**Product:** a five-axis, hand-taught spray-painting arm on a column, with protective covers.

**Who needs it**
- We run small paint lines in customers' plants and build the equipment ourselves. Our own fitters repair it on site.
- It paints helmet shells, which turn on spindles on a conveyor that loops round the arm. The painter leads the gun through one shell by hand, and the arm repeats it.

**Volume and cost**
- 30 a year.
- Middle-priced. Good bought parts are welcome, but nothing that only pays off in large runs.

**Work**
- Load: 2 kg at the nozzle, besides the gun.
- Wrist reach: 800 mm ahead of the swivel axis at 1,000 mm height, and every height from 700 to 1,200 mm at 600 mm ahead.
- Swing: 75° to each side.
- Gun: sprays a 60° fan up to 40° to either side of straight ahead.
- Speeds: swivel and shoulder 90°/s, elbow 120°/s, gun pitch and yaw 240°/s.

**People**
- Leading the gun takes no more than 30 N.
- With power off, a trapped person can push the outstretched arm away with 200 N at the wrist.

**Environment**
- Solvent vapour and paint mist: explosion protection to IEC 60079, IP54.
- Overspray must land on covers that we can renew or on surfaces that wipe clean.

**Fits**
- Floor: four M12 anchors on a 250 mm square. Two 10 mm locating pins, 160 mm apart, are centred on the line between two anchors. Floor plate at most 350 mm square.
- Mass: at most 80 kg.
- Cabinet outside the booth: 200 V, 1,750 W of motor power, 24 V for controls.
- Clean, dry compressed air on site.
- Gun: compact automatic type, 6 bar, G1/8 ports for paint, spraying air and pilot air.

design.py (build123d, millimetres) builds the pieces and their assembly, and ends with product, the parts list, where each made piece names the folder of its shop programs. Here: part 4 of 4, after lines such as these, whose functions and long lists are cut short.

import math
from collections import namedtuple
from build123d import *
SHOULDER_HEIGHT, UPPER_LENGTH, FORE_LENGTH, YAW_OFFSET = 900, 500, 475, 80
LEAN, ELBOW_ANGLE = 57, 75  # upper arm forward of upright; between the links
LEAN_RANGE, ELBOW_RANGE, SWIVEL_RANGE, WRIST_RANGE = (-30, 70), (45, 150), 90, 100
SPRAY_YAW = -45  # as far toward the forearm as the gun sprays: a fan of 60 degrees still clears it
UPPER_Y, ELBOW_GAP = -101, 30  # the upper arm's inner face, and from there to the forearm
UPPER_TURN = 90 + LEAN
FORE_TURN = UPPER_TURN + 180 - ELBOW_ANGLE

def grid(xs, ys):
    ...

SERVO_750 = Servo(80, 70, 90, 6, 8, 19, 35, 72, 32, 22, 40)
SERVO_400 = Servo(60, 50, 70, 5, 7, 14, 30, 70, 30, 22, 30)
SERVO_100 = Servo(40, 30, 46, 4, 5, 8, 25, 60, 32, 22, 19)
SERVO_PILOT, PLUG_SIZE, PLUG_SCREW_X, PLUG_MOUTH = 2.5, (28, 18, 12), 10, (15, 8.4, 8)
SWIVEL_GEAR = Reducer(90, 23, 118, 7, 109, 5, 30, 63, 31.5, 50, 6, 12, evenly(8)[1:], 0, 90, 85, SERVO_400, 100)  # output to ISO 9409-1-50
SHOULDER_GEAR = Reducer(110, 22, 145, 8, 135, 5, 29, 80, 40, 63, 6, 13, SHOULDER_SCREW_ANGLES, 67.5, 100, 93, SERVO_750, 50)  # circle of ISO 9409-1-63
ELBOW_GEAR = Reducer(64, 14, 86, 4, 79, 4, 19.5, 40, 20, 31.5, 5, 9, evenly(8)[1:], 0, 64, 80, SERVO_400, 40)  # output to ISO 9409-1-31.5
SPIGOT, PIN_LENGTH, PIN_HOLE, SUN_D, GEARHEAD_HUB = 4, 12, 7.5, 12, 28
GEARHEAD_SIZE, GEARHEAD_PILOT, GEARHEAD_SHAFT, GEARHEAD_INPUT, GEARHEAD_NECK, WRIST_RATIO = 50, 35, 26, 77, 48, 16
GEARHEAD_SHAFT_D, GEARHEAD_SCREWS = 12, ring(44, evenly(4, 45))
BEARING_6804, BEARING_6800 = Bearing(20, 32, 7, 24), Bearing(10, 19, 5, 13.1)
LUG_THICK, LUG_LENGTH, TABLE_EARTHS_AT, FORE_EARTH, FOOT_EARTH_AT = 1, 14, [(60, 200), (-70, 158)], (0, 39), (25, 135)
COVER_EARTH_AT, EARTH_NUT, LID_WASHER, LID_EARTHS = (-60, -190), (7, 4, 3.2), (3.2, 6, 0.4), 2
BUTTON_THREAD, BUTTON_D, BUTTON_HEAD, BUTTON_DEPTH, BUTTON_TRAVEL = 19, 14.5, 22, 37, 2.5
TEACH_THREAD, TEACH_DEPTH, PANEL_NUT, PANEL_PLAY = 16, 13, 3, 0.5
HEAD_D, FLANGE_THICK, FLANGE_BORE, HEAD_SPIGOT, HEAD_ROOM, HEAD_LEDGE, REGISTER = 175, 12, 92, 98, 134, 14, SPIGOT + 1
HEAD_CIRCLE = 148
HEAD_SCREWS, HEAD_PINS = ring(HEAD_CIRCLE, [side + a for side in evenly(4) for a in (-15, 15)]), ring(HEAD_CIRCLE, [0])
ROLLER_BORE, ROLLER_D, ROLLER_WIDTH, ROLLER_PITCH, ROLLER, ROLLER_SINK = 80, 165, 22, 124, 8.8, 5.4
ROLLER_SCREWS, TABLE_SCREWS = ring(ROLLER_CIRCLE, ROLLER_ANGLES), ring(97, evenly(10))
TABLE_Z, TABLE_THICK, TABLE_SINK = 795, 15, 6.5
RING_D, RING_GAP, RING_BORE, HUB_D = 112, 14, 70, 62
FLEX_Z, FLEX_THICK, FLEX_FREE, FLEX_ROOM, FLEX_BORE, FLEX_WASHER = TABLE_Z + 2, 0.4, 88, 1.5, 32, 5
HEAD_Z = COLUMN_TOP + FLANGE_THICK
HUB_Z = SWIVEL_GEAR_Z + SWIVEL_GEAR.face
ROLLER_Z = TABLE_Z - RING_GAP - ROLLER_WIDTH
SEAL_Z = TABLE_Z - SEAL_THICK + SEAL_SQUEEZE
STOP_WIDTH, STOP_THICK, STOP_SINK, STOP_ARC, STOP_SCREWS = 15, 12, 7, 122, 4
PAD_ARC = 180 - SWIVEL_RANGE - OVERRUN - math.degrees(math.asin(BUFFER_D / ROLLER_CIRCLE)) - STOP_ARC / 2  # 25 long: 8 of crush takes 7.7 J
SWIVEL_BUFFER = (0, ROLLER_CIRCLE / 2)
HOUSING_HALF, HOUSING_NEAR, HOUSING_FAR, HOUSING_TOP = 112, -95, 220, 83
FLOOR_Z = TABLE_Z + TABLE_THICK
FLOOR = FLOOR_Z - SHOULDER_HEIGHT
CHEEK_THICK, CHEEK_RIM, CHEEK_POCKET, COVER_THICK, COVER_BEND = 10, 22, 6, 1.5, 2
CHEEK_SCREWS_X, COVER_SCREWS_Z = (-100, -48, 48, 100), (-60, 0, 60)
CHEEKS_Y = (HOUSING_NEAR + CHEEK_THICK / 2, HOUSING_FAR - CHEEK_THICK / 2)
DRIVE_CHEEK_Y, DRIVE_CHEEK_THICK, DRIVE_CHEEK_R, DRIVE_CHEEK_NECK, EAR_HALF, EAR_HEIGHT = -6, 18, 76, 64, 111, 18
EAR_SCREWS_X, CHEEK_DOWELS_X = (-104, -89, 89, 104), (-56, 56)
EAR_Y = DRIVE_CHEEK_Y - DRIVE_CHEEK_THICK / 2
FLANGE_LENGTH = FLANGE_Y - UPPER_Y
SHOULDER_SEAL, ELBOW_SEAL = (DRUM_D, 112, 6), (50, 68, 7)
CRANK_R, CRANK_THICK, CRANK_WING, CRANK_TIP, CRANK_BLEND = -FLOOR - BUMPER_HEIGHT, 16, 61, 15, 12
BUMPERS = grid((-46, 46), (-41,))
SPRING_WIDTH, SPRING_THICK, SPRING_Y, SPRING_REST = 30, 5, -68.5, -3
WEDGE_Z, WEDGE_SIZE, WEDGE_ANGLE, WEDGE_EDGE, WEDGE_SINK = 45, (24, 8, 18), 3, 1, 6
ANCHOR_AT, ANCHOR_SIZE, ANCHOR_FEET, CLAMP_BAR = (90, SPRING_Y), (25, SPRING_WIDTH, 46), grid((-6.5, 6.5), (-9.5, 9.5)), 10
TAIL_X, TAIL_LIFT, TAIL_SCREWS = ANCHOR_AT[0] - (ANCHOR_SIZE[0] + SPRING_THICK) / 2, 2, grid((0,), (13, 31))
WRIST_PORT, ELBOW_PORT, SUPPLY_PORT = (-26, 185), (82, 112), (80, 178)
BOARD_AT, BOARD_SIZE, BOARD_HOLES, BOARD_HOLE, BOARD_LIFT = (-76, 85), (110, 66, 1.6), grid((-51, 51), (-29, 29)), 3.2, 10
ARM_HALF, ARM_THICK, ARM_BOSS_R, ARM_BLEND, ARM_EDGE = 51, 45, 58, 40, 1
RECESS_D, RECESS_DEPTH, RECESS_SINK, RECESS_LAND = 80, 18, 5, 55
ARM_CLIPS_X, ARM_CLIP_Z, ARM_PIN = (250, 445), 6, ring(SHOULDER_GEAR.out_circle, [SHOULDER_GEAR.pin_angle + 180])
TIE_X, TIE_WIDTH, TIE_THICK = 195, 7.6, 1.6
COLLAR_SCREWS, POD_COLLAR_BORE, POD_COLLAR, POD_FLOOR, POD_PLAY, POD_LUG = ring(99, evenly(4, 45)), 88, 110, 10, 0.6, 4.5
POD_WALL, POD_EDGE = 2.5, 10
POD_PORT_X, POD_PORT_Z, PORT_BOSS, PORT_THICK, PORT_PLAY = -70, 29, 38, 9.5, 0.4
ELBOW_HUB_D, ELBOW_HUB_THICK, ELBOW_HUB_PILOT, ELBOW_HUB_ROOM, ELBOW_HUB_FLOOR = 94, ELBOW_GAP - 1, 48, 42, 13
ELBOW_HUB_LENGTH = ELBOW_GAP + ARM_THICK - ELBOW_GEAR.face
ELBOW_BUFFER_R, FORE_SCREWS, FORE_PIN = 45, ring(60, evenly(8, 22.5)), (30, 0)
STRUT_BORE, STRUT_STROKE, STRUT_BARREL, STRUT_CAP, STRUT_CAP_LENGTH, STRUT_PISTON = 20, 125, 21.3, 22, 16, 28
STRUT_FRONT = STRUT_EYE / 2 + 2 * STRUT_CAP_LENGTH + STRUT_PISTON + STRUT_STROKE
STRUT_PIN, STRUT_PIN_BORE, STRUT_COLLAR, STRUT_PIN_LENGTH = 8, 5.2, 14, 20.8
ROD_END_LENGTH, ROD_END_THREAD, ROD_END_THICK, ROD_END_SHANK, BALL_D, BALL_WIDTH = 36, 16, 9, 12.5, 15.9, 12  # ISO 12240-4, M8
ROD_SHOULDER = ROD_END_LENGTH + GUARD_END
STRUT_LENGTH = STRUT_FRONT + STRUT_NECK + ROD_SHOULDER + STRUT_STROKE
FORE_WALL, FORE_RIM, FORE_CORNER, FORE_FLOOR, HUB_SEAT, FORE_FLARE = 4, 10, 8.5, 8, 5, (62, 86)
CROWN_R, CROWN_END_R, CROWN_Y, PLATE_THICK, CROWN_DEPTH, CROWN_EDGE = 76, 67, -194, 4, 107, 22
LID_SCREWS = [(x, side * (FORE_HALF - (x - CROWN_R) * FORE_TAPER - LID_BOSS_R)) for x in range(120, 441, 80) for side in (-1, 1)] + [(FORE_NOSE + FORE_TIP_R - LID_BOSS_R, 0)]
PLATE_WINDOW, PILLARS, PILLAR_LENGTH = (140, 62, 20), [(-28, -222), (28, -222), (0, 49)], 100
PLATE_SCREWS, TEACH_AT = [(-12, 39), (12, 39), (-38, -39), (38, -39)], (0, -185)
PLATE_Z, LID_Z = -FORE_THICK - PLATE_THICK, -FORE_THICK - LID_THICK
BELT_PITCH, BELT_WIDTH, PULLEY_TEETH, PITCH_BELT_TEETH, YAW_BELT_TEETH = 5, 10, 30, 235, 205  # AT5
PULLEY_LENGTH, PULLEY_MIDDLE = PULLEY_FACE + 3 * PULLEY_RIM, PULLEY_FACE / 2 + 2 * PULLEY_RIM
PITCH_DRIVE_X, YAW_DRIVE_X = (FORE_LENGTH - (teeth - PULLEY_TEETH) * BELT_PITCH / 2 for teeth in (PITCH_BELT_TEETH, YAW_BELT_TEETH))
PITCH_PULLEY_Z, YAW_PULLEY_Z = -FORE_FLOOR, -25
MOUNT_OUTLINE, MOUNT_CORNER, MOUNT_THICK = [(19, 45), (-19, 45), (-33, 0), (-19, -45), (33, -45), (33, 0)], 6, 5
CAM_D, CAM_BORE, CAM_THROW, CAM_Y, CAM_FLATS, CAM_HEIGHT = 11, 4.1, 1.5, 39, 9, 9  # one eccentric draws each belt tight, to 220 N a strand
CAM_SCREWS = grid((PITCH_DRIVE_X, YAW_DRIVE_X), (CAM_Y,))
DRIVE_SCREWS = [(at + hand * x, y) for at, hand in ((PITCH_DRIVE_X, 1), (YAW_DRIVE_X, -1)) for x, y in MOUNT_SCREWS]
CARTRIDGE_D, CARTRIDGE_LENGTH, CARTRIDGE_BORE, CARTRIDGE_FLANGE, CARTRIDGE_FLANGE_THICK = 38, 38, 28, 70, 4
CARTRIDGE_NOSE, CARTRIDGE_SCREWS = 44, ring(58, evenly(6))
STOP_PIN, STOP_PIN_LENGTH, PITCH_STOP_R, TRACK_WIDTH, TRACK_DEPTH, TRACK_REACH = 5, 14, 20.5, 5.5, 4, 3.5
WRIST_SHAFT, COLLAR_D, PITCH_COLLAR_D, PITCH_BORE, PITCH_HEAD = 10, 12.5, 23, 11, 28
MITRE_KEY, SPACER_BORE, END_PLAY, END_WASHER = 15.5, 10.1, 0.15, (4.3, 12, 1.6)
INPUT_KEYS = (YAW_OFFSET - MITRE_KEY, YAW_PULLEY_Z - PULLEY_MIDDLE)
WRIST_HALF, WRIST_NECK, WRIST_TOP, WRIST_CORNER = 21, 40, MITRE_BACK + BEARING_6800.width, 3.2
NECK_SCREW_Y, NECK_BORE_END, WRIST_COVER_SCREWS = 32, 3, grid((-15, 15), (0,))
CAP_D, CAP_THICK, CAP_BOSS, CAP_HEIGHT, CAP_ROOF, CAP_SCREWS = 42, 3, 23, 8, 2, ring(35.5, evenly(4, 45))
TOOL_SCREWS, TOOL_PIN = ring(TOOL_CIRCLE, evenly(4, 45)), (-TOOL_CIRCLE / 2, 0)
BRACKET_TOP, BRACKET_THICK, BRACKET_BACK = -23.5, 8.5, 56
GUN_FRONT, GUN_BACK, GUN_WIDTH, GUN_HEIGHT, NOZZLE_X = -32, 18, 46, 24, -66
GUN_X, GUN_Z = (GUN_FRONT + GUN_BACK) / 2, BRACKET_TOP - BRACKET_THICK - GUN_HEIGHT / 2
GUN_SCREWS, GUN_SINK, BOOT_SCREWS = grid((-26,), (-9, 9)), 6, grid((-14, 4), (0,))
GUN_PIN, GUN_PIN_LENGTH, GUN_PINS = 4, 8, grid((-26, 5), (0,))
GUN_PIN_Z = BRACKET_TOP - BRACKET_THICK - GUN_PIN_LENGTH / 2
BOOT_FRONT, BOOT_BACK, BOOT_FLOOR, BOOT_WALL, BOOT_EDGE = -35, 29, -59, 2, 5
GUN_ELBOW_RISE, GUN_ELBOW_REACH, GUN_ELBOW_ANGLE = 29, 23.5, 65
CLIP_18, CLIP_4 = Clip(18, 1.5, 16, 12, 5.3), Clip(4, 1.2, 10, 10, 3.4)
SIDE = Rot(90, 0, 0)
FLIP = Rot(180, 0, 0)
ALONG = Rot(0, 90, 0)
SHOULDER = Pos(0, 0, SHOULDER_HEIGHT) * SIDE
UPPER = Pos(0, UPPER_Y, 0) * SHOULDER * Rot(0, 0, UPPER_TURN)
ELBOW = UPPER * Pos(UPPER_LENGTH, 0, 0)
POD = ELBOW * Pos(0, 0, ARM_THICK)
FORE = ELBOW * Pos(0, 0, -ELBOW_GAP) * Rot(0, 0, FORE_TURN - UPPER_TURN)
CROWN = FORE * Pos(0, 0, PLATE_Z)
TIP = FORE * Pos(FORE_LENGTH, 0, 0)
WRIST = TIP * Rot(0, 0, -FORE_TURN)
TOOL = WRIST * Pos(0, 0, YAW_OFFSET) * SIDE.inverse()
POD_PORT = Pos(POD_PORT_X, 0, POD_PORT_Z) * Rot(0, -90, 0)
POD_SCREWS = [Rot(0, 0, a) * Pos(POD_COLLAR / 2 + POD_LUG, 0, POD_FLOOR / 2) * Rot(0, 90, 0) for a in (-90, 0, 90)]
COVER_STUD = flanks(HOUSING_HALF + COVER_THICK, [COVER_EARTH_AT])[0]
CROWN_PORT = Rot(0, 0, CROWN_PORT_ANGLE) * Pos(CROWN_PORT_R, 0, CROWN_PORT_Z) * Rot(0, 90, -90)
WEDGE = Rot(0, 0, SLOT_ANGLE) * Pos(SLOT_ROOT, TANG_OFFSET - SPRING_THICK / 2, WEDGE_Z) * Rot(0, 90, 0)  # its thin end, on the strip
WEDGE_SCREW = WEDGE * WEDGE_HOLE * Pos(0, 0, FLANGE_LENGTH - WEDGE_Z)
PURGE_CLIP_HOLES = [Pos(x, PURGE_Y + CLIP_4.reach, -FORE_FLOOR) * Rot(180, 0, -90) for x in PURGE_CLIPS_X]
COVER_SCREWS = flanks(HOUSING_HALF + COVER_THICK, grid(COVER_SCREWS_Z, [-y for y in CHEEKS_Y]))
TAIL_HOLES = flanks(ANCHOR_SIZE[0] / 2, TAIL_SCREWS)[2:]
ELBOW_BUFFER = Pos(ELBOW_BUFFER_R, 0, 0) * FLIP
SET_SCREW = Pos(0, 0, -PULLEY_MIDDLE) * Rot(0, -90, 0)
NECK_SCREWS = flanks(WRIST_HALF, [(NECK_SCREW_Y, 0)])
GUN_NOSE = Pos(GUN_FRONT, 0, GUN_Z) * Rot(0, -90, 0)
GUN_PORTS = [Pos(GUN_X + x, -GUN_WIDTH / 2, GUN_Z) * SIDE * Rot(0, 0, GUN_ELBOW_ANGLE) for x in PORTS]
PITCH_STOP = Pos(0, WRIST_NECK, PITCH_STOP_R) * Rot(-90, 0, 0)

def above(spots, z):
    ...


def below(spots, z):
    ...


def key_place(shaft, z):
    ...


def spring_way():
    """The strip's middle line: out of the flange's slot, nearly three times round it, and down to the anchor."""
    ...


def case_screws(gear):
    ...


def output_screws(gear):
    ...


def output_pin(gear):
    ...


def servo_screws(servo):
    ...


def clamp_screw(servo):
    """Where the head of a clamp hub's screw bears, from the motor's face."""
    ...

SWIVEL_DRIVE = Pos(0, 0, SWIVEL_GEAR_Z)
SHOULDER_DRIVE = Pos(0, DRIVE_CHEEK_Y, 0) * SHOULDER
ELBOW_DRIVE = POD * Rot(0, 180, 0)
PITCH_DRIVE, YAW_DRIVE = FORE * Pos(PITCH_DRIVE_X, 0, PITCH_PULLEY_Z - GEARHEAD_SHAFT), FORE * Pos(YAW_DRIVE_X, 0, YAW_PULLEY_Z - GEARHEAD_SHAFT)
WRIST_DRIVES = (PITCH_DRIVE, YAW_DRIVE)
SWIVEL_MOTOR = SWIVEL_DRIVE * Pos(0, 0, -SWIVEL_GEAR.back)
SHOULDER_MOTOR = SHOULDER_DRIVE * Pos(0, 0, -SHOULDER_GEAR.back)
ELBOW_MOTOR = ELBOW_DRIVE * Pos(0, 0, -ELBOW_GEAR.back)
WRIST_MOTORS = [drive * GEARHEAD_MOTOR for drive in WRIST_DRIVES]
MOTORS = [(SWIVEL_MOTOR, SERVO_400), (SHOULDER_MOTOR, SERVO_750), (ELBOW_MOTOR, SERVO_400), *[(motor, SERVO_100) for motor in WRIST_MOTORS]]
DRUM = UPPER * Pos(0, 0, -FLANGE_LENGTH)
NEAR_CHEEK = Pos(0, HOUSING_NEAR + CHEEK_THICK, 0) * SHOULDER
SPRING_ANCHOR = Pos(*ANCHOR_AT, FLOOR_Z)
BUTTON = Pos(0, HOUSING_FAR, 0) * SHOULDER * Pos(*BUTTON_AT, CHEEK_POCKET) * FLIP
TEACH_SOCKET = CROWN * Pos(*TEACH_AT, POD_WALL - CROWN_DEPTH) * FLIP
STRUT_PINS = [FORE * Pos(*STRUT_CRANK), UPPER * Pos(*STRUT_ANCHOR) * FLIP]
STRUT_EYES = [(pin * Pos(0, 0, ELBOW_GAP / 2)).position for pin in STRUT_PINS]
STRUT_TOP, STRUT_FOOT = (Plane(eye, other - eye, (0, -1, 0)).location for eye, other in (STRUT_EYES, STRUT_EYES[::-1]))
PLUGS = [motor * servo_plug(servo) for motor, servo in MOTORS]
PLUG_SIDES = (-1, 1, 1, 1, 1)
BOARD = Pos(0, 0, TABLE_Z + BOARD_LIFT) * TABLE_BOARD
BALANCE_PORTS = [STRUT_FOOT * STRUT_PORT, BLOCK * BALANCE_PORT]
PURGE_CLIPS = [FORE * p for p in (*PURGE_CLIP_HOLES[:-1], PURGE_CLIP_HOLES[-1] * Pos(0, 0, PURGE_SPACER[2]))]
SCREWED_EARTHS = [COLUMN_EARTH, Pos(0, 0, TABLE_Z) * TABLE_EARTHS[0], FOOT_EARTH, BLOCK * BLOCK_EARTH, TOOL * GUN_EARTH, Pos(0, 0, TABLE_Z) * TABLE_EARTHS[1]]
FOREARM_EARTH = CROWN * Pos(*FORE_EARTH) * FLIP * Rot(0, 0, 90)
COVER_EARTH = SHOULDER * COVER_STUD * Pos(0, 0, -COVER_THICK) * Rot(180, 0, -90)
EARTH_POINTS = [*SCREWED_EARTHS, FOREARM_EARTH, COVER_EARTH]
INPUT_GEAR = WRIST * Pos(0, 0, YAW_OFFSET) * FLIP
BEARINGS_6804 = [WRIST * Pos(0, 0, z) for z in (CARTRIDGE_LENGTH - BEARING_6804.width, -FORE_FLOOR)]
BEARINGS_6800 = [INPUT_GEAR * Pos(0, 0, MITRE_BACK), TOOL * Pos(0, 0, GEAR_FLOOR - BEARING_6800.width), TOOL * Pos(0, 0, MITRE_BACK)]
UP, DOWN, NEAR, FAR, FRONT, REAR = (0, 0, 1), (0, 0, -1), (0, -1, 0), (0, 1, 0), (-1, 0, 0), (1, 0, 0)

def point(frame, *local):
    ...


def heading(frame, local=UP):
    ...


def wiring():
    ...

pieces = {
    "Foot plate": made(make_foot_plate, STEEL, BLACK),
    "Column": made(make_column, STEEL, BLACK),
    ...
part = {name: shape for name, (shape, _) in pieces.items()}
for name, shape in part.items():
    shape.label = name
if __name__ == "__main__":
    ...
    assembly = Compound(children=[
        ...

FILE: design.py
        SWIVEL_DRIVE * part["Swivel reducer case"],  # Swivel reducer case-1
        SWIVEL_DRIVE * part["Swivel reducer output"],  # Swivel reducer output-1
        SWIVEL_DRIVE * part["Swivel reducer input"],  # Swivel reducer input-1
        *[SWIVEL_DRIVE * p * part["Swivel case screw"] for p in above(case_screws(SWIVEL_GEAR), 0)],  # Swivel case screw
        *[p * part["Motor 400 W stator"] for p in (SWIVEL_MOTOR, ELBOW_MOTOR)],  # Motor 400 W stator
        *[p * part["Motor 400 W rotor"] for p in (SWIVEL_MOTOR, ELBOW_MOTOR)],  # Motor 400 W rotor
        *[p * part["Motor 400 W brake"] for p in (SWIVEL_MOTOR, ELBOW_MOTOR)],  # Motor 400 W brake
        *[p * part["Motor 400 W encoder"] for p in (SWIVEL_MOTOR, ELBOW_MOTOR)],  # Motor 400 W encoder
        *[SWIVEL_MOTOR * p * part["Swivel motor screw"] for p in below(servo_screws(SERVO_400), -SERVO_400.flange)],  # Swivel motor screw
        *[motor * clamp_screw(servo) * part["Hub clamp screw"] for motor, servo in MOTORS],  # Hub clamp screw
        PLUGS[0] * part["Swivel motor plug"],  # Swivel motor plug-1
        *[p * part["Motor plug"] for p in PLUGS[1:]],  # Motor plug
        *[p * Pos(-side * PLUG_SCREW_X, 0, PLUG_SIZE[2]) * part["Plug screw"] for p, side in zip(PLUGS, PLUG_SIDES)],  # Plug screw
        Pos(0, 0, ROLLER_Z) * part["Swivel bearing outer ring"],  # Swivel bearing outer ring-1
        Pos(0, 0, ROLLER_Z) * part["Swivel bearing inner ring"],  # Swivel bearing inner ring-1
        *[p * part["Ring screw"] for p in above(ROLLER_SCREWS[STOP_SCREWS:], ROLLER_Z + ROLLER_WIDTH - ROLLER_SINK)],  # Ring screw
        Pos(0, 0, ROLLER_Z + ROLLER_WIDTH) * part["Stop block"],  # Stop block-1
        *[p * part["Stop screw"] for p in above(ROLLER_SCREWS[:STOP_SCREWS], ROLLER_Z + ROLLER_WIDTH + STOP_THICK - STOP_SINK)],  # Stop screw
        *[Pos(0, 0, ROLLER_Z + ROLLER_WIDTH) * Rot(0, 0, side * (STOP_ARC + PAD_ARC) / 2) * part["Stop pad"] for side in (-1, 1)],  # Stop pad
        Pos(0, 0, SEAL_Z) * part["Swivel seal"],  # Swivel seal-1
        Pos(0, 0, HUB_Z) * part["Swivel hub"],  # Swivel hub-1
        Pos(0, 0, ROLLER_Z + ROLLER_WIDTH) * part["Swivel ring"],  # Swivel ring-1
        Pos(0, 0, FLEX_Z) * part["Flex plate"],  # Flex plate-1
        Pos(0, 0, FLEX_Z + FLEX_THICK) * part["Flex washer"],  # Flex washer-1
        *[p * part["Swivel hub screw"] for p in above(output_screws(SWIVEL_GEAR), FLEX_Z + FLEX_THICK + FLEX_WASHER)],  # Swivel hub screw
        *[p * part["Dowel"] for p in above(output_pin(SWIVEL_GEAR), HUB_Z - PIN_LENGTH / 2)],  # Dowel
        Pos(0, 0, TABLE_Z) * part["Turntable"],  # Turntable-1
        *[p * part["Table screw"] for p in above(TABLE_SCREWS, FLOOR_Z - TABLE_SINK)],  # Table screw
        *[p * part["Stop buffer"] for p in (Pos(*SWIVEL_BUFFER, TABLE_Z) * FLIP, ELBOW * ELBOW_BUFFER)],  # Stop buffer
        Pos(*SUPPLY_PORT, TABLE_Z) * FLIP * part["Supply gland"],  # Supply gland-1
        *[p * part["Conduit gland"] for p in (*below([WRIST_PORT, ELBOW_PORT], TABLE_Z), POD * POD_PORT)],  # Conduit gland
        SHOULDER_DRIVE * part["Drive cheek"],  # Drive cheek-1
        *[p * part["Dowel"] for p in above(grid(CHEEK_DOWELS_X, (EAR_Y,)), FLOOR_Z - PIN_LENGTH / 2)],  # Dowel
        *[p * part["Ear screw"] for p in above(grid(EAR_SCREWS_X, (EAR_Y,)), FLOOR_Z + EAR_HEIGHT)],  # Ear screw
        SHOULDER_DRIVE * part["Shoulder reducer case"],  # Shoulder reducer case-1
        SHOULDER_DRIVE * Rot(0, 0, UPPER_TURN) * part["Shoulder reducer output"],  # Shoulder reducer output-1
        SHOULDER_DRIVE * part["Shoulder reducer input"],  # Shoulder reducer input-1
        *[SHOULDER_DRIVE * p * part["Shoulder case screw"] for p in below(case_screws(SHOULDER_GEAR), -SHOULDER_GEAR.thick)],  # Shoulder case screw
        SHOULDER_MOTOR * part["Motor 750 W stator"],  # Motor 750 W stator-1
        SHOULDER_MOTOR * part["Motor 750 W rotor"],  # Motor 750 W rotor-1
        SHOULDER_MOTOR * part["Motor 750 W brake"],  # Motor 750 W brake-1
        SHOULDER_MOTOR * part["Motor 750 W encoder"],  # Motor 750 W encoder-1
        *[SHOULDER_MOTOR * p * part["Shoulder motor screw"] for p in below(servo_screws(SERVO_750), -SERVO_750.flange)],  # Shoulder motor screw
        DRUM * part["Shoulder flange"],  # Shoulder flange-1
        DRUM * Pos(*ARM_PIN[0], FLANGE_LENGTH - PIN_LENGTH / 2) * part["Dowel"],  # Dowel-4
        DRUM * Pos(*output_pin(SHOULDER_GEAR)[0], -PIN_LENGTH / 2) * part["Crank dowel"],  # Crank dowel-1
        DRUM * part["Stop crank"],  # Stop crank-1
        *[p * part["Shoulder bumper"] for p in above(BUMPERS, FLOOR_Z)],  # Shoulder bumper
        Pos(0, SPRING_Y, 0) * SHOULDER * part["Balance spring"],  # Balance spring-1
        DRUM * WEDGE * part["Spring wedge"],  # Spring wedge-1
        DRUM * WEDGE_SCREW * Pos(0, 0, -WEDGE_SINK) * part["Wedge screw"],  # Wedge screw-1
        SPRING_ANCHOR * part["Spring anchor"],  # Spring anchor-1
        Pos(TAIL_X - SPRING_THICK / 2, SPRING_Y, FLOOR_Z) * Rot(90, -90, 0) * part["Spring clamp"],  # Spring clamp-1
        *[SPRING_ANCHOR * p * part["Tail screw"] for p in TAIL_HOLES],  # Tail screw
        *[SPRING_ANCHOR * p * part["Anchor screw"] for p in below(ANCHOR_FEET, -TABLE_THICK)],  # Anchor screw
        BUTTON * part["Release button body"],  # Release button body-1
        BUTTON * part["Release button cap"],  # Release button cap-1
        BUTTON * Pos(0, 0, CHEEK_POCKET - CHEEK_THICK) * part["Release nut"],  # Release nut-1
        BOARD * part["Brake board"],  # Brake board-1
        *[BOARD * p * part["Board standoff"] for p in above(BOARD_HOLES, -BOARD_LIFT)],  # Board standoff
        *[BOARD * p * part["Board screw"] for p in above(BOARD_HOLES, BOARD_SIZE[2])],  # Board screw
        NEAR_CHEEK * part["Near cheek"],  # Near cheek-1
        NEAR_CHEEK * Pos(0, 0, CHEEK_THICK - SHOULDER_SEAL[2]) * part["Shoulder seal"],  # Shoulder seal-1
        Pos(0, HOUSING_FAR, 0) * SHOULDER * part["Far cheek"],  # Far cheek-1
        *[p * part["Cheek screw"] for p in below(grid(CHEEK_SCREWS_X, CHEEKS_Y), TABLE_Z)],  # Cheek screw
        SHOULDER * part["Shoulder cover"],  # Shoulder cover-1
        *[SHOULDER * p * part["Cover screw"] for p in COVER_SCREWS],  # Cover screw
        Pos(0, (HOUSING_NEAR + HOUSING_FAR) / 2, 0) * SHOULDER * part["Shoulder hood"],  # Shoulder hood-1
        UPPER * part["Upper arm"],  # Upper arm-1
        UPPER * Pos(0, 0, ARM_THICK) * part["Arm cloth"],  # Arm cloth-1
        *[UPPER * p * part["Shoulder ring screw"] for p in above(output_screws(SHOULDER_GEAR), ARM_THICK - RECESS_DEPTH - RECESS_SINK)],  # Shoulder ring screw
        ELBOW * Pos(0, 0, ELBOW_SEAL[2]) * FLIP * part["Elbow seal"],  # Elbow seal-1
        UPPER * Pos(TIE_X, 0, 0) * part["Arm tie"],  # Arm tie-1
        ELBOW_DRIVE * part["Elbow reducer case"],  # Elbow reducer case-1
        FORE * Pos(0, 0, ELBOW_GAP + ARM_THICK) * FLIP * part["Elbow reducer output"],  # Elbow reducer output-1
        ELBOW_DRIVE * part["Elbow reducer input"],  # Elbow reducer input-1
        *[ELBOW_DRIVE * p * part["Elbow case screw"] for p in below(case_screws(ELBOW_GEAR), -ELBOW_GEAR.thick)],  # Elbow case screw
        *[ELBOW_MOTOR * p * part["Elbow motor screw"] for p in below(servo_screws(SERVO_400), -SERVO_400.flange)],  # Elbow motor screw
        POD * part["Elbow pod cover"],  # Elbow pod cover-1
        POD * part["Pod collar"],  # Pod collar-1
        *[POD * p * part["Collar screw"] for p in above(COLLAR_SCREWS, POD_FLOOR)],  # Collar screw
        *[POD * p * part["Elbow pod screw"] for p in POD_SCREWS],  # Elbow pod screw
        *[p * Pos(0, 0, -PORT_THICK) * part["Gland locknut"] for p in (POD * POD_PORT, CROWN * CROWN_PORT)],  # Gland locknut
        FORE * part["Elbow hub"],  # Elbow hub-1
        FORE * Pos(*output_pin(ELBOW_GEAR)[0], ELBOW_HUB_LENGTH - PIN_LENGTH / 2) * part["Elbow dowel"],  # Elbow dowel-1
        *[FORE * p * part["Elbow hub screw"] for p in below(output_screws(ELBOW_GEAR), ELBOW_HUB_LENGTH - ELBOW_HUB_FLOOR)],  # Elbow hub screw
        FORE * part["Forearm"],  # Forearm-1
        *[FORE * p * part["Forearm screw"] for p in below(FORE_SCREWS, -HUB_SEAT)],  # Forearm screw
        FORE * Pos(*FORE_PIN, -HUB_SEAT) * part["Dowel"],  # Dowel-5
        *[p * part["Dowel"] for p in above(HEAD_PINS, HEAD_Z - PIN_LENGTH / 2)],  # Dowel
        STRUT_FOOT * part["Balance cylinder body"],  # Balance cylinder body-1
        STRUT_TOP * Pos(ROD_SHOULDER, 0, 0) * ALONG * part["Balance cylinder rod"],  # Balance cylinder rod-1
        STRUT_TOP * Pos(ROD_END_LENGTH, 0, 0) * ALONG * part["Rod guard"],  # Rod guard-1
        STRUT_TOP * part["Rod end body"],  # Rod end body-1
        STRUT_TOP * part["Rod end ball"],  # Rod end ball-1
        *[p * part["Balance fitting"] for p in BALANCE_PORTS],  # Balance fitting
        *[p * part["Strut pin"] for p in STRUT_PINS],  # Strut pin
        *[p * Pos(0, 0, z) * part["Strut screw"] for p, z in zip(STRUT_PINS, ((ELBOW_GAP + BALL_WIDTH) / 2, STRUT_PIN_LENGTH))],  # Strut screw
        *[p * part["Purge clip"] for p in PURGE_CLIPS],  # Purge clip
        *[p * Pos(0, 0, 2 * CLIP_4.wall) * part["Purge clip screw"] for p in PURGE_CLIPS[:-1]],  # Purge clip screw
        FORE * PURGE_CLIP_HOLES[-1] * part["Purge clip spacer"],  # Purge clip spacer-1
        PURGE_CLIPS[-1] * Pos(0, 0, 2 * CLIP_4.wall) * part["Purge spacer screw"],  # Purge spacer screw-1
        FORE * Pos(0, 0, LID_Z) * part["Forearm lid"],  # Forearm lid-1
        *[FORE * p * part["Lid earth washer"] for p in below(LID_SCREWS[:LID_EARTHS], LID_Z)],  # Lid earth washer
        *[FORE * p * part["Lid screw"] for p in below(LID_SCREWS[:LID_EARTHS], LID_Z - LID_WASHER[2]) + below(LID_SCREWS[LID_EARTHS:], LID_Z)],  # Lid screw
        CROWN * part["Pod plate"],  # Pod plate-1
        *[CROWN * p * part["Plate screw"] for p in below(PLATE_SCREWS, 0)],  # Plate screw
        *[CROWN * p * Pos(0, -CAM_THROW) * part["Belt eccentric"] for p in below(CAM_SCREWS, 0)],  # Belt eccentric
        *[CROWN * p * part["Eccentric screw"] for p in below(CAM_SCREWS, -CAM_HEIGHT)],  # Eccentric screw
        TEACH_SOCKET * part["Teach socket"],  # Teach socket-1
        TEACH_SOCKET * Pos(0, 0, POD_WALL + PANEL_NUT) * part["Teach nut"],  # Teach nut-1
        CROWN * part["Wrist pod cover"],  # Wrist pod cover-1
        *[CROWN * p * part["Pod standoff"] for p in below(PILLARS, 0)],  # Pod standoff
        *[CROWN * p * part["Wrist pod screw"] for p in below(PILLARS, -CROWN_DEPTH)],  # Wrist pod screw
        CROWN * CROWN_PORT * part["Conduit elbow gland"],  # Conduit elbow gland-1
        CROWN * Pos(PITCH_DRIVE_X, 0, -MOUNT_THICK) * part["Pitch mount"],  # Pitch mount-1
        CROWN * Pos(YAW_DRIVE_X, 0, -MOUNT_THICK) * part["Yaw mount"],  # Yaw mount-1
        *[CROWN * p * part["Mount screw"] for p in below(DRIVE_SCREWS, -MOUNT_THICK)],  # Mount screw
        *[p * part["Wrist gearbox case"] for p in WRIST_DRIVES],  # Wrist gearbox case
        *[p * part["Wrist gearbox output"] for p in WRIST_DRIVES],  # Wrist gearbox output
        *[p * part["Wrist gearbox input"] for p in WRIST_MOTORS],  # Wrist gearbox input
        *[drive * p * part["Gearbox screw"] for drive in WRIST_DRIVES for p in above(GEARHEAD_SCREWS, MOUNT_THICK)],  # Gearbox screw
        *[p * part["Motor 100 W stator"] for p in WRIST_MOTORS],  # Motor 100 W stator
        *[p * part["Motor 100 W rotor"] for p in WRIST_MOTORS],  # Motor 100 W rotor
        *[p * part["Motor 100 W brake"] for p in WRIST_MOTORS],  # Motor 100 W brake
        *[p * part["Motor 100 W encoder"] for p in WRIST_MOTORS],  # Motor 100 W encoder
        *[motor * p * part["Wrist motor screw"] for motor in WRIST_MOTORS for p in below(servo_screws(SERVO_100), -SERVO_100.flange)],  # Wrist motor screw
        *[p * Pos(0, 0, GEARHEAD_SHAFT) * part["Drive pulley"] for p in WRIST_DRIVES],  # Drive pulley
        *[p * Pos(0, 0, GEARHEAD_SHAFT) * SET_SCREW * Pos(0, 0, GEARHEAD_SHAFT_D / 2 + 10) * part["Pulley set screw"] for p in WRIST_DRIVES],  # Pulley set screw
        PITCH_DRIVE * Pos(0, 0, GEARHEAD_SHAFT - PULLEY_MIDDLE - BELT_WIDTH / 2) * part["Pitch belt"],  # Pitch belt-1
        YAW_DRIVE * Pos(0, 0, GEARHEAD_SHAFT - PULLEY_MIDDLE - BELT_WIDTH / 2) * part["Yaw belt"],  # Yaw belt-1
        TIP * part["Wrist cartridge"],  # Wrist cartridge-1
        *[TIP * p * part["Cartridge screw"] for p in above(CARTRIDGE_SCREWS, CARTRIDGE_FLANGE_THICK)],  # Cartridge screw
        *[p * part["Bearing 6804 inner ring"] for p in BEARINGS_6804],  # Bearing 6804 inner ring
        *[p * part["Bearing 6804 outer ring"] for p in BEARINGS_6804],  # Bearing 6804 outer ring
        *[p * part["Bearing 6800 inner ring"] for p in BEARINGS_6800],  # Bearing 6800 inner ring
        *[p * part["Bearing 6800 outer ring"] for p in BEARINGS_6800],  # Bearing 6800 outer ring
        WRIST * Pos(0, 0, YAW_PULLEY_Z + END_PLAY) * FLIP * part["Input bush"],  # Input bush-1
        WRIST * part["Pitch shaft"],  # Pitch shaft-1
        WRIST * Pos(0, 0, YAW_OFFSET - WRIST_NECK) * FLIP * part["Pitch shroud"],  # Pitch shroud-1
        WRIST * Pos(0, 0, PITCH_PULLEY_Z) * part["Pitch pulley"],  # Pitch pulley-1
        WRIST * key_place(BEARING_6804.bore, PITCH_PULLEY_Z - PULLEY_MIDDLE) * part["Pitch key"],  # Pitch key-1
        WRIST * Pos(0, 0, PITCH_PULLEY_Z - PULLEY_LENGTH) * FLIP * part["Circlip 20"],  # Circlip 20-1
        WRIST * part["Input shaft"],  # Input shaft-1
        WRIST * Pos(0, 0, YAW_PULLEY_Z) * part["Yaw pulley"],  # Yaw pulley-1
        *[WRIST * key_place(WRIST_SHAFT, z) * part["Key"] for z in INPUT_KEYS],  # Key
        WRIST * Pos(0, 0, YAW_PULLEY_Z - PULLEY_LENGTH) * FLIP * part["Circlip 10"],  # Circlip 10-1
        *[p * part["Mitre gear"] for p in (INPUT_GEAR, TOOL)],  # Mitre gear
        TOOL * part["Wrist housing"],  # Wrist housing-1
        *[TOOL * p * part["Neck screw"] for p in NECK_SCREWS],  # Neck screw
        TOOL * Pos(0, 0, WRIST_TOP) * part["Wrist cap"],  # Wrist cap-1
        *[TOOL * p * part["Cap screw"] for p in above(CAP_SCREWS, WRIST_TOP + CAP_THICK)],  # Cap screw
        TOOL * part["Wrist cover"],  # Wrist cover-1

        *[TOOL * SIDE * p * part["Wrist cover screw"] for p in above(WRIST_COVER_SCREWS, WRIST_HALF + BOOT_WALL)],  # Wrist cover screw
        TOOL * part["Yaw shaft"],  # Yaw shaft-1
        TOOL * part["Gear spacer"],  # Gear spacer-1
        TOOL * key_place(WRIST_SHAFT, MITRE_KEY) * part["Key"],  # Key-3
        TOOL * Pos(0, 0, WRIST_TOP) * part["Shaft washer"],  # Shaft washer-1
        TOOL * Pos(0, 0, WRIST_TOP + END_WASHER[2]) * part["Shaft screw"],  # Shaft screw-1
        TOOL * Pos(0, 0, BRACKET_TOP) * part["Gun bracket"],  # Gun bracket-1
        *[TOOL * p * part["Bracket screw"] for p in below(TOOL_SCREWS, BRACKET_TOP - BRACKET_THICK)],  # Bracket screw
        TOOL * PITCH_STOP * Pos(0, 0, YAW_OFFSET - WRIST_NECK - CARTRIDGE_LENGTH + TRACK_REACH - STOP_PIN_LENGTH) * part["Wrist stop pin"],  # Wrist stop pin-1
        TOOL * Pos(*TOOL_PIN, TRACK_REACH - WRIST_HALF - STOP_PIN_LENGTH) * part["Wrist stop pin"],  # Wrist stop pin-2
        TOOL * Pos(*GUN_PINS[0], GUN_PIN_Z) * part["Gun dowel"],  # Gun dowel-1
        TOOL * Pos(*GUN_PINS[1], GUN_PIN_Z) * part["Gun diamond pin"],  # Gun diamond pin-1
        TOOL * part["Spray gun"],  # Spray gun-1
        TOOL * GUN_NOSE * part["Air cap"],  # Air cap-1
        *[TOOL * p * part["Gun screw"] for p in below(GUN_SCREWS, GUN_Z - GUN_HEIGHT / 2 + GUN_SINK)],  # Gun screw
        *[TOOL * p * part["Gun elbow"] for p in GUN_PORTS],  # Gun elbow
        TOOL * part["Gun boot"],  # Gun boot-1
        *[TOOL * p * part["Boot screw"] for p in below(BOOT_SCREWS, BOOT_FLOOR)],  # Boot screw
        *[p * part["Earth lug"] for p in EARTH_POINTS],  # Earth lug
        *[p * Pos(0, 0, LUG_THICK) * part["Earth screw"] for p in SCREWED_EARTHS],  # Earth screw
        FOREARM_EARTH * Pos(0, 0, LUG_THICK) * part["Forearm earth screw"],  # Forearm earth screw-1
        SHOULDER * COVER_STUD * part["Cover earth screw"],  # Cover earth screw-1
        COVER_EARTH * Pos(0, 0, LUG_THICK) * part["Cover earth nut"],  # Cover earth nut-1
    ])

    def copies(*names):
        """A piece's name stands for all its copies."""
        labels = [child.label for child in assembly.children]
        return [copy for name in names for copy in ([f"{name}-{k + 1}" for k in range(labels.count(name))] or [name])]

    def some(name, *numbers):
        return [f"{name}-{k}" for k in numbers]

    def unit(name, number=1):
        return [f"{piece}-{number}" for piece in part if piece.startswith(name + " ")]

    def put(*names, way=None, travel=40):
        return {"put": copies(*names), **({"from": way, "travel": travel} if way else {})}

    def bench(name, way, travel, *steps):
        return [{"group": name, "steps": list(steps)}, put("@" + name, way=way, travel=travel)]

    def clamp_hub(k):
        return put(f"Hub clamp screw-{k}", way=heading(MOTORS[k - 1][0], FAR), travel=60)

    def plug_in(k):
        """Each motor takes its plug on the bench."""
        return [put(name, way=heading(PLUGS[k - 1]), travel=20) for name in (copies("Swivel motor plug", "Motor plug")[k - 1], f"Plug screw-{k}")]

    def wrist_drive(name, k):
        four, motor_side = range(4 * k - 3, 4 * k + 1), heading(FORE, NEAR)
        return bench(name.lower() + " drive", FAR, 160,
                     put(*unit("Wrist gearbox", k)), put(f"{name} mount", way=NEAR, travel=60), put(*some("Gearbox screw", *four), way=NEAR),
                     put(f"Drive pulley-{k}", way=NEAR), put(f"Pulley set screw-{k}", way=heading(FORE, FRONT)),
                     put(*unit("Motor 100 W", k), way=motor_side), put(*some("Wrist motor screw", *four), way=motor_side, travel=130), clamp_hub(3 + k), *plug_in(3 + k))

    def hinge(name, on, moves, frame, limits=None):
        return {"name": name, "type": "hinge", "on": on, "moves": moves, "at": point(frame), "axis": heading(frame), **({"range": limits} if limits else {})}

    def reduced(rotor, joint, ratio, name, number=1):
        return {"follows": rotor, "drive": joint, "ratio": ratio, "between": [f"{name} input-{number}", f"{name} output-{number}"], "unit": True}

    def located(face, register, *pins, zone=0.02):
        """A piece that seats on a face, is centred by a register and clocked by dowels; pins are (spots, z)."""
        return {"general": "ISO 2768-mK", "datums": [face, register], "features": [{"at": point(Pos(x, y, z)), "size": "H7", "position": zone} for spots, z in pins for x, y in spots]}

    GUN_AHEAD = FORE_TURN - 180  # pitch at which the gun points along the forearm
    STRUT_LEFT = STRUT_LENGTH - math.dist(*map(tuple, STRUT_EYES))
    product = {
        "name": "Five-axis spray painting robot arm",
        "yearly": 30,
        "pieces": {name: entry for name, (_, entry) in pieces.items()},
        "bodies": {
            "base": copies("Foot plate"),
            "turret": copies(
                "Turntable", "Swivel reducer output", "Swivel bearing inner ring", "Swivel hub", "Swivel ring", "Flex plate", "Flex washer", "Swivel hub screw",
                *some("Dowel", 1, 2, 3), "Table screw", "Stop buffer-1", "Supply gland", *some("Conduit gland", 1, 2), "Drive cheek", "Ear screw", "Shoulder reducer case",
                "Shoulder case screw", "Motor 750 W stator", "Motor 750 W brake", "Motor 750 W encoder", "Shoulder motor screw", "Motor plug-1", "Plug screw-2",
                "Shoulder bumper", "Balance spring", "Spring anchor", "Spring clamp", "Tail screw", "Anchor screw", "Release button body", "Release nut", "Brake board", "Board standoff",
                "Board screw", "Near cheek", "Shoulder seal", "Far cheek", "Cheek screw", "Shoulder cover", "Cover screw", "Shoulder hood",
                *some("Earth lug", 2, 6, 8), *some("Earth screw", 2, 6), *unit("Cover earth")),
            "upper arm": copies(
                "Upper arm", "Shoulder reducer output", "Shoulder flange", "Dowel-4", "Crank dowel", "Stop crank", "Shoulder ring screw", "Elbow seal", "Stop buffer-2",
                "Elbow reducer case", "Elbow case screw", "Motor 400 W stator-2", "Motor 400 W brake-2", "Motor 400 W encoder-2", "Elbow motor screw", "Motor plug-2",
                "Plug screw-3", "Strut pin-2", "Strut screw-2", "Arm cloth", "Arm tie", "Spring wedge", "Wedge screw",
                "Elbow pod cover", "Pod collar", "Collar screw", "Elbow pod screw", "Conduit gland-3", "Gland locknut-1", *some("Tube clip", 2, 3), *some("Clip screw", 2, 3)),
            "forearm": copies(
                "Forearm", "Elbow reducer output", "Elbow hub", "Elbow dowel", "Dowel-5", "Elbow hub screw", "Forearm screw", "Forearm lid", "Lid screw", "Pod plate",
                "Plate screw", "Wrist pod cover", "Pod standoff", "Wrist pod screw", "Conduit elbow gland", "Gland locknut-2", "Pitch mount", "Yaw mount", "Mount screw",
                "Belt eccentric", "Eccentric screw", "Wrist gearbox case", "Gearbox screw", "Motor 100 W stator", "Motor 100 W brake", "Motor 100 W encoder",
                "Wrist motor screw", *some("Motor plug", 3, 4), *some("Plug screw", 4, 5), "Pitch belt", "Yaw belt", "Strut pin-1", "Strut screw-1", *unit("Teach"),
                "Wrist cartridge", "Cartridge screw", "Bearing 6804 outer ring", "Earth lug-7", "Forearm earth screw", "Lid earth washer", "Rod end ball",
                "Purge clip", "Purge clip screw", "Purge clip spacer", "Purge spacer screw"),
            "wrist": copies(
                "Wrist housing", "Pitch shaft", "Pitch shroud", "Bearing 6804 inner ring", "Bearing 6800 outer ring", "Input bush", "Pitch pulley", "Pitch key",
                "Circlip 20", "Neck screw", "Wrist stop pin-1", "Wrist cap", "Cap screw", "Wrist cover", "Wrist cover screw"),
            "gun": copies(
                "Yaw shaft", *some("Bearing 6800 inner ring", 2, 3), "Mitre gear-2", "Gear spacer", "Key-3", "Shaft washer", "Shaft screw", "Wrist stop pin-2", "Gun bracket",
                "Bracket screw", "Gun dowel", "Gun diamond pin", "Spray gun", "Air cap", "Gun screw", "Gun elbow", "Earth lug-5", "Earth screw-5", "Gun boot", "Boot screw"),
            "yaw input": copies("Input shaft", "Yaw pulley", *some("Key", 1, 2), "Circlip 10", "Mitre gear-1", "Bearing 6800 inner ring-1"),
            "pitch drive pulley": copies("Drive pulley-1", "Wrist gearbox output-1", "Pulley set screw-1"),
            "yaw drive pulley": copies("Drive pulley-2", "Wrist gearbox output-2", "Pulley set screw-2"),
            "swivel rotor": copies("Motor 400 W rotor-1", "Swivel reducer input", "Hub clamp screw-1"),
            "shoulder rotor": copies("Motor 750 W rotor", "Shoulder reducer input", "Hub clamp screw-2"),
            "elbow rotor": copies("Motor 400 W rotor-2", "Elbow reducer input", "Hub clamp screw-3"),
            "pitch rotor": copies("Motor 100 W rotor-1", "Wrist gearbox input-1", "Hub clamp screw-4"),
            "yaw rotor": copies("Motor 100 W rotor-2", "Wrist gearbox input-2", "Hub clamp screw-5"),
            "balance cylinder": copies("Balance cylinder body", "Balance fitting-1"),
            "balance rod": copies("Balance cylinder rod", "Rod guard", "Rod end body"),
            "release button": copies("Release button cap")},
        "joins": [
            ["Column-1", "Foot plate-1", "weld"], ["Column flange-1", "Column-1", "weld"],  # MAG fillets, leg 4
            ["Column sleeve-1", "Column-1", "glue"], ["Head wrap-1", "Column head-1", "glue"], ["Shoulder hood-1", "Shoulder cover-1", "glue"], ["Arm cloth-1", "Upper arm-1", "glue"],  # held by adhesive tape
            *[[copy, "Stop block-1", "glue"] for copy in copies("Stop pad")], ["Arm tie-1", "Upper arm-1", "tie"],
            ["Swivel reducer input-1", "Motor 400 W rotor-1", "clamp"], ["Shoulder reducer input-1", "Motor 750 W rotor-1", "clamp"],
            ["Elbow reducer input-1", "Motor 400 W rotor-2", "clamp"], *[[f"Wrist gearbox input-{k}", f"Motor 100 W rotor-{k}", "clamp"] for k in (1, 2)],
            *[[f"Dowel-{k}", host + "-1", "press"] for k, host in enumerate(("Swivel hub", "Turntable", "Turntable", "Shoulder flange", "Elbow hub", "Column head"), 1)],
            ["Elbow dowel-1", "Elbow hub-1", "press"], ["Crank dowel-1", "Shoulder flange-1", "press"], *[[copy, "Gun bracket-1", "press"] for copy in copies("Gun dowel", "Gun diamond pin")],
            ["Wrist stop pin-1", "Wrist housing-1", "press"], ["Wrist stop pin-2", "Yaw shaft-1", "press"],
            ["Shoulder seal-1", "Near cheek-1", "press"], ["Elbow seal-1", "Upper arm-1", "press"],
            *[[copy, "Wrist cartridge-1", "press"] for copy in copies("Bearing 6804 outer ring")],
            *[[f"Bearing 6800 outer ring-{k}", host + "-1", "press"] for k, host in enumerate(("Pitch shaft", "Wrist housing", "Wrist cap"), 1)],
            ["Input bush-1", "Pitch shaft-1", "press"]],
        "joints": [
            hinge("swivel", "base", "turret", Pos(0, 0, ROLLER_Z + ROLLER_WIDTH / 2), [-SWIVEL_RANGE, SWIVEL_RANGE]),
            hinge("shoulder", "turret", "upper arm", DRUM, [limit - LEAN for limit in LEAN_RANGE]),
            hinge("elbow", "upper arm", "forearm", ELBOW, [ELBOW_ANGLE - limit for limit in reversed(ELBOW_RANGE)]),
            hinge("pitch", "forearm", "wrist", WRIST, [GUN_AHEAD - WRIST_RANGE, GUN_AHEAD + WRIST_RANGE]),
            hinge("yaw", "wrist", "gun", TOOL, [-WRIST_RANGE, WRIST_RANGE]),
            hinge("yaw input", "wrist", "yaw input", WRIST),
            hinge("pitch drive pulley", "forearm", "pitch drive pulley", PITCH_DRIVE),
            hinge("yaw drive pulley", "forearm", "yaw drive pulley", YAW_DRIVE),
            hinge("swivel rotor", "base", "swivel rotor", SWIVEL_MOTOR),
            hinge("shoulder rotor", "turret", "shoulder rotor", SHOULDER_MOTOR),
            hinge("elbow rotor", "upper arm", "elbow rotor", ELBOW_MOTOR * FLIP),
            hinge("pitch rotor", "forearm", "pitch rotor", WRIST_MOTORS[0]),
            hinge("yaw rotor", "forearm", "yaw rotor", WRIST_MOTORS[1]),
            hinge("cylinder eye", "upper arm", "balance cylinder", STRUT_FOOT),
            {"name": "balance stroke", "type": "slide", "on": "balance cylinder", "moves": "balance rod", "at": point(STRUT_FOOT, STRUT_FRONT, 0, 0),
             "axis": heading(STRUT_FOOT, REAR), "range": [STRUT_LEFT - STRUT_STROKE, STRUT_LEFT]},
            {"name": "release button", "type": "slide", "on": "turret", "moves": "release button", "at": point(BUTTON), "axis": NEAR, "range": [0, BUTTON_TRAVEL]}],
        "loops": [{"between": ["balance rod", "forearm"], "at": point(STRUT_TOP), "axis": NEAR}],
        "springs": [{"copy": "Balance spring-1", "from": ["turret", [TAIL_X, SPRING_Y, FLOOR_Z + TAIL_LIFT]],
                     "to": ["upper arm", point(Pos(0, SPRING_Y, 0) * SHOULDER, *spring_way() @ 0)]}],
        "couples": [
            reduced("swivel rotor", "swivel", SWIVEL_GEAR.ratio, "Swivel reducer"),
            reduced("shoulder rotor", "shoulder", SHOULDER_GEAR.ratio, "Shoulder reducer"),
            reduced("elbow rotor", "elbow", ELBOW_GEAR.ratio, "Elbow reducer"),
            {"follows": "pitch drive pulley", "drive": "pitch", "between": ["Drive pulley-1", "Pitch pulley-1"], "belt": "Pitch belt-1"},
            reduced("pitch rotor", "pitch drive pulley", WRIST_RATIO, "Wrist gearbox", 1),
            {"follows": "yaw input", "drive": "yaw", "ratio": 1, "between": ["Mitre gear-1", "Mitre gear-2"]},
            {"follows": "yaw drive pulley", "drive": "yaw input", "between": ["Drive pulley-2", "Yaw pulley-1"], "belt": "Yaw belt-1"},  # it also turns one to one with pitch
            reduced("yaw rotor", "yaw drive pulley", WRIST_RATIO, "Wrist gearbox", 2)],
        "drives": [
            {"joint": "swivel", "by": ["Motor 400 W stator-1", "Motor 400 W rotor-1"], "rated": 80, "peak": 100, "speed": 90, "brake": True},
            {"joint": "shoulder", "by": ["Motor 750 W stator-1", "Motor 750 W rotor-1"], "rated": 112, "peak": 150, "speed": 90, "brake": True},
            {"joint": "elbow", "by": ["Motor 400 W stator-2", "Motor 400 W rotor-2"], "rated": 40, "peak": 50, "speed": 120, "brake": True},
            {"joint": "pitch", "by": ["Motor 100 W stator-1", "Motor 100 W rotor-1"], "rated": 4, "peak": 8, "speed": 240, "brake": True},
            {"joint": "yaw", "by": ["Motor 100 W stator-2", "Motor 100 W rotor-2"], "rated": 3, "peak": 5, "speed": 240, "brake": True, "with": "pitch"}],
        "tools": [{"on": "Air cap-1", "at": point(TOOL * GUN_NOSE, 0, 0, 26), "payload_kg": 2}],
        # The cabinet stands outside the booth. Both supplies enter at the flameproof base socket, and the purge air by four inlets of its own.
        # 200 V three-phase, one amplifier a motor; each hybrid cable carries the phases, earth and the encoder's 5 V 0.2 A and data pair:
        #   swivel 2.6 A (7.8 peak), cable 8, up the column; shoulder 4.4 A (13.2), cable 8, supply conduit;
        #   elbow 2.6 A (7.8), cable 8, supply and elbow conduits; pitch and yaw 0.9 A (2.8) each, cables 6, supply and wrist conduits.
        # 24 V 2 A from the cabinet's supply and five release signals, cable 6 to the brake board's J1. Cables 4 go on from J2 to J6 to the
        #   brakes: yaw and pitch 0.26 A each, swivel and elbow 0.3 A each, shoulder 0.42 A.
        # The stop buttons and gate switch, in two channels at the cabinet, cut the amplifiers, that 24 V, its signals and the gun's pilot air.
        #   The brakes have no other supply. A suppressor holds each coil at 50 V as its current dies, so that the brake sets in 20 ms.
        # Ex ia, to IEC 60079-11: teach socket, release button and purge switches have screened light blue cables 4 to the signal socket, and
        #   isolating barriers in the cabinet. Their terminals lie 50 or more from all others, and the two sockets' plugs can't be swapped.
        # Brake release: the button only signals. The safety controller checks its two opposite contacts at every start and during a run, and
        #   stops the arm if it is in. With the cabinet's key switch set to one axis, the purge and balance air proved and no stop pressed,
        #   holding it frees that one brake, with the winding shorted as a damper. Without power, 110 to 140 N at the wrist of the
        #   outstretched arm slips any brake.
        # Purge to IEC 60079-2: four tubes 4 each blow 20 l/min of dry air into the far end of column, shoulder housing, elbow pod and forearm,
        #   whose air leaves through the wrist pod. All returns by the conduits to the purge outlet. Each tube has a flow switch in the cabinet,
        #   and the outlet's needs 70 l/min, so one branch lost trips it. Supplies come on only after 3 minutes, ten changes, and above 50 Pa.
        # Balance air: 4.8 bar from a relieving regulator, by the supply block and a tube 4. A switch in the cabinet stops the arm under 4.3 bar.
        # Teaching: the handle's trigger and two-channel, three-position enabling switch plug into the teach socket. Spring and cylinder
        #   carry the arm; the motors, at safely limited speed, take up what is left of weight and friction. Letting go sets all five brakes.
        # The controller keeps the gun shut while the yaw is beyond SPRAY_YAW, where the fan would reach the forearm.
        # Earth wires of 2.5 mm2, cables 3, go to screws of their own on column, turntable, shoulder cover and forearm, and cables 2.5 from gun and
        #   supply block to the foot; the coats are masked there. Two dry screws with serrated washers, on masked spots, earth the forearm lid.
        #   The upper arm is earthed through the elbow motor's earth core. The printed covers have conductive paint, which their screws earth.
        #   The cloth is antistatic, and conductive tape joins the hood to the head of the cover's earth screw, the conduits' sleeves to the
        #   turntable, and the tube loop's sleeve and the arm's cloth to the upper arm. The turntable's anodising is masked under the tape.
        #   Column and column head have masked spots too, where such tape earths their cloth.
        "cables": wiring(),
        "order": [
            put("Foot plate"), put("Column", way=UP), put("Column flange", way=UP),
            *bench("column head", UP, 40, put("Column head"), put("Dowel-6", way=DOWN)), *[put(*some("Head screw", k, k + 1), way=DOWN) for k in (1, 3, 5, 7)],
            put("Supply elbow gland", "Purge outlet", way=FAR), put("Earth lug-1", way=FAR, travel=130), put("Earth screw-1", way=FAR, travel=130),
            *bench("swivel drive", UP, 300, put(*unit("Swivel reducer")), put(*unit("Motor 400 W"), way=DOWN), put("Swivel motor screw", way=DOWN, travel=140), clamp_hub(1), *plug_in(1)),
            put("Swivel case screw", way=UP, travel=100), put(*unit("Swivel bearing"), way=UP), put("Stop block", way=UP), put("Stop pad", way=UP), put("Ring screw", "Stop screw", way=UP, travel=60),
            *bench("swivel hub", UP, 60, put("Swivel hub"), put("Dowel-1", way=DOWN)), put("Swivel ring", way=UP), put("Flex plate", way=UP), put("Swivel seal", way=UP),
            *bench("turntable", UP, 60, put("Turntable"), put("Stop buffer-1", "Supply gland", *some("Conduit gland", 1, 2), way=DOWN), put(*some("Dowel", 2, 3), way=UP)),
            put("Table screw", way=UP, travel=50), put("Flex washer", way=UP), put("Swivel hub screw", way=UP, travel=70), put("Shoulder bumper", way=UP),
            put("Board standoff", way=UP), put("Brake board", way=UP), put("Board screw", way=UP), put(*some("Earth lug", 2, 6), way=UP), put(*some("Earth screw", 2, 6), way=UP),
            *bench("shoulder drive", UP, 200, put("Drive cheek"), put(*unit("Shoulder reducer"), way=FAR), put("Shoulder case screw", way=FAR, travel=120),
                   put(*unit("Motor 750 W"), way=FAR), put("Shoulder motor screw", way=FAR, travel=150), clamp_hub(2), *plug_in(2)),
            put("Ear screw", way=UP, travel=60),
            *bench("shoulder flange", NEAR, 80, put("Shoulder flange"), put("Crank dowel", way=FAR), put("Dowel-4", way=NEAR),
                   put("Balance spring", way=FAR, travel=60), put("Spring wedge", way=FAR, travel=60), put("Wedge screw", way=NEAR), put("Stop crank", way=FAR)),
            put("Spring anchor", way=REAR), put("Anchor screw", way=DOWN), put("Spring clamp", way=NEAR), put("Tail screw", way=REAR, travel=60),
            *bench("near cheek", NEAR, 60, put("Near cheek"), put("Shoulder seal", way=NEAR)),
            *bench("far cheek", FAR, 40, put("Far cheek"), put(*unit("Release button"), way=FAR), put("Release nut", way=NEAR)),
            *[put(*copies("Cheek screw")[k::2], way=DOWN) for k in (0, 1)],
            *bench("shoulder cover", UP, 200, put("Shoulder cover"), put("Cover earth screw", way=FRONT), put("Earth lug-8", way=REAR), put("Cover earth nut", way=REAR)),
            put(*some("Cover screw", *range(1, 7)), way=FRONT), put(*some("Cover screw", *range(7, 13)), way=REAR),
            *[{**put(name), "in_place": "wound"} for name in ("Column sleeve", "Head wrap", "Shoulder hood")],  # wrapped once or draped over, and taped
            *bench("upper arm", NEAR, 60,
                   put("Upper arm"), put("Elbow seal", "Stop buffer-2", way=FAR), put(*unit("Elbow reducer"), way=NEAR), put("Elbow case screw", way=NEAR, travel=100),
                   put(*unit("Motor 400 W", 2), way=NEAR), put("Elbow motor screw", way=NEAR, travel=140), clamp_hub(3), *plug_in(3),
                   put(*some("Tube clip", 2, 3), way=heading(UPPER, NEAR)), put(*some("Clip screw", 2, 3), way=heading(UPPER, NEAR))),
            put("Shoulder ring screw", way=NEAR, travel=120), put("Arm cloth", way=NEAR), put("Pod collar", way=NEAR, travel=220), put("Collar screw", way=NEAR),
            *bench("elbow pod", NEAR, 240, put("Elbow pod cover"), put("Conduit gland-3", way=heading(POD * POD_PORT)),
                   {**put("Gland locknut-1"), "path": [[45 * v for v in heading(POD, REAR)], [0, 70, 0]]}),
            *[put(f"Elbow pod screw-{k}", way=heading(POD * p)) for k, p in enumerate(POD_SCREWS, 1)],
            *bench("elbow hub", FAR, 50, put("Elbow hub"), put("Elbow dowel", way=NEAR), put("Dowel-5", way=FAR)), put("Elbow hub screw", way=FAR, travel=75),
            {"group": "balance cylinder", "steps": [put(*unit("Balance cylinder")), put("Rod guard", way=heading(STRUT_FOOT, REAR), travel=180),
                                                    put(*unit("Rod end"), way=heading(STRUT_FOOT, REAR)), put("Balance fitting-1", way=heading(BALANCE_PORTS[0]))]},
            *bench("forearm", FAR, 40, put("Forearm"), put("Purge clip spacer", way=FAR), put("Purge clip", way=FAR), put("Purge clip screw", "Purge spacer screw", way=FAR, travel=50),
                   put("Strut pin-1", way=NEAR), put("@balance cylinder", way=NEAR), put("Strut screw-1", "Strut pin-2", way=NEAR)),
            put("Forearm screw", way=FAR, travel=60), put("Strut screw-2", way=FAR), {**put("Arm tie"), "in_place": "tied"},
            *bench("cartridge", NEAR, 30, put("Wrist cartridge"), put(*unit("Bearing 6804", 1), way=NEAR), put(*unit("Bearing 6804", 2), way=FAR)),
            put("Cartridge screw", way=NEAR, travel=60),
            # Pitch shaft, wrist housing and yaw shaft each stand bare on the anvil to take their bearings, bush and stop pins
            {"group": "input shaft", "steps": [put("Input shaft"), put("Key-1", way=REAR), put("Mitre gear-1", way=FAR, travel=130)]},
            {"group": "wrist housing", "steps": [put("Wrist housing"), put("Wrist stop pin-1", way=FAR), put(*unit("Bearing 6800", 2), way=UP, travel=60)]},
            {"group": "yaw shaft", "steps": [put("Yaw shaft"), put("Wrist stop pin-2", way=DOWN)]},
            *bench("wrist", NEAR, 80,
                   put("Pitch shaft"), put(*unit("Bearing 6800", 1), way=NEAR), put("Input bush", way=FAR), put("@input shaft", way=NEAR, travel=120), put("@wrist housing", way=NEAR, travel=50),
                   put("Neck screw-1", way=FRONT), put("Neck screw-2", way=REAR), put("Pitch shroud", way=FAR, travel=100), put("@yaw shaft", way=DOWN, travel=60),
                   put("Gear spacer", way=UP, travel=50), {**put("Key-3"), "path": [[4, 0, 0], [0, 0, 30]]}, put("Mitre gear-2", way=UP),
                   put(*unit("Bearing 6800", 3), way=UP), put("Shaft washer", way=UP), put("Shaft screw", way=UP), put("Wrist cap", way=UP), put("Cap screw", way=UP),
                   put("Gun bracket", way=DOWN), put("Bracket screw", way=DOWN)),
            {**put("Pitch key", "Key-2"), "path": [[10, 0, 0], [0, 50, 0]]},
            put("Pitch pulley", way=FAR), put("Circlip 20", way=FAR), put("Yaw pulley", way=FAR), put("Circlip 10", way=FAR),
            put("Pod plate", way=FAR), put("Plate screw", way=FAR), *wrist_drive("Pitch", 1), *wrist_drive("Yaw", 2),
            # Each endless belt goes in on its drive, which is held 6 toward the wrist while the belt is laid over the open wrist pulley
            *[{**put(name), "in_place": "threaded"} for name in ("Pitch belt", "Yaw belt")],
            put("Mount screw", way=FAR), put("Belt eccentric", way=FAR), put("Eccentric screw", way=FAR), put("Earth lug-7", way=FAR), put("Forearm earth screw", way=FAR),
            put("Forearm lid", way=FAR), put("Lid earth washer", way=FAR), put("Lid screw", way=FAR), put("Pod standoff", way=FAR),
            *bench("wrist pod", FAR, 130, put("Wrist pod cover"), put("Teach socket", way=NEAR, travel=130), put("Teach nut", way=FAR), put("Conduit elbow gland", way=heading(CROWN * CROWN_PORT)),
                   {**put("Gland locknut-2"), "path": [[20 * v for v in heading(CROWN * CROWN_PORT, DOWN)], [0, -80, 0]]}),
            put("Wrist pod screw", way=FAR),
            put("Wrist cover", way=UP, travel=65), put("Wrist cover screw", way=NEAR), put("Gun dowel", "Gun diamond pin", way=DOWN),
            *bench("gun", DOWN, 40, put("Spray gun", "Air cap"), *[put(f"Gun elbow-{k}", way=NEAR) for k in (2, 1, 3)], put("Earth lug-5", way=REAR), put("Earth screw-5", way=REAR)),
            put("Gun screw", way=DOWN), put("Gun boot", way=NEAR, travel=90), put("Boot screw", way=DOWN),
            *bench("supply block", UP, 40, put("Supply block"), put("Balance fitting-2", way=FRONT), *[put(f"Tube fitting-{k}", way=FRONT) for k in (2, 1, 3)]),
            put("Block screw", way=UP, travel=50), put(*some("Earth lug", 3, 4), way=UP), put(*some("Earth screw", 3, 4), way=UP),
            put("Tube clip-1", way=FAR), put("Clip screw-1", way=FAR),
            # Last, once tubes and cables are drawn out through their holes and made up
            *[put(copy, way=FAR) for copy in copies("Purge inlet", "Signal socket", "Base socket")], put("Socket screw", way=FAR)],
        "show": [
            {"move": {"shoulder": -38, "elbow": -30, "pitch": 125}, "seconds": 1.4},
            {"move": {"swivel": 35, "shoulder": -8, "elbow": -35, "pitch": 60, "yaw": SPRAY_YAW}, "seconds": 1.2},
            {"move": {"swivel": 0, "shoulder": -22, "elbow": 5, "pitch": 35, "yaw": 0}, "seconds": 1},
            {"move": {"swivel": -35, "shoulder": -8, "elbow": -35, "pitch": 60, "yaw": 90}, "seconds": 1.2},
            {"move": {"swivel": 0, "shoulder": 0, "elbow": 0, "pitch": 0, "yaw": 0}, "seconds": 1.2}],
        "tolerances": {
            "Column flange": located([0, HEAD_CIRCLE / 2, FLANGE_THICK], [HEAD_SPIGOT / 2, 0, FLANGE_THICK - 2], ([(0, 0), *HEAD_PINS], FLANGE_THICK - 2), zone=0.03),
            "Column head": located([0, HEAD_CIRCLE / 2, 0], [HEAD_SPIGOT / 2, 0, -2], (HEAD_PINS, 3), zone=0.03),
            "Turntable": located([0, RING_D, 0], [RING_D / 2, 0, 1.5], (grid(CHEEK_DOWELS_X, (EAR_Y,)), TABLE_THICK - 3), zone=0.025),
            "Swivel hub": located([HUB_D / 2 - 2, 0, 0], [SWIVEL_GEAR.centre / 2, 0, -2], (output_pin(SWIVEL_GEAR), 3)),
            "Shoulder flange": located([SHOULDER_GEAR.output / 2 - 2, 0, CRANK_THICK], [SHOULDER_GEAR.centre / 2, 0, -2], (output_pin(SHOULDER_GEAR), CRANK_THICK + 3), (ARM_PIN, FLANGE_LENGTH - 3)),
            "Drive cheek": located([0, FLOOR, 3], [0, 0, 3], (grid(CHEEK_DOWELS_X, (FLOOR + 3,)), DRIVE_CHEEK_THICK / 2)),
            "Upper arm": located([UPPER_LENGTH / 2, 0, 0], [0, 0, 2], (ARM_PIN, 3), zone=0.035),
            "Elbow hub": located([ELBOW_SEAL[0] / 2 - 3, 0, ELBOW_HUB_LENGTH], [ELBOW_GEAR.centre / 2, 0, ELBOW_HUB_LENGTH + 2], (output_pin(ELBOW_GEAR), ELBOW_HUB_LENGTH - 3))},
        "stands": False,
        "mounted": ["Foot plate-1"],
        "spec": {"grams": 70000, "volts": 200, "watts": 1750, "ip": 54,
                 "flows": [{"of": "paint", "bar": 6, "in": point(TOOL * GUN_PORTS[1], GUN_ELBOW_REACH - 2, 0, GUN_ELBOW_RISE), "out": point(TOOL * GUN_NOSE, 0, 0, 25), "bore": 1}]}}
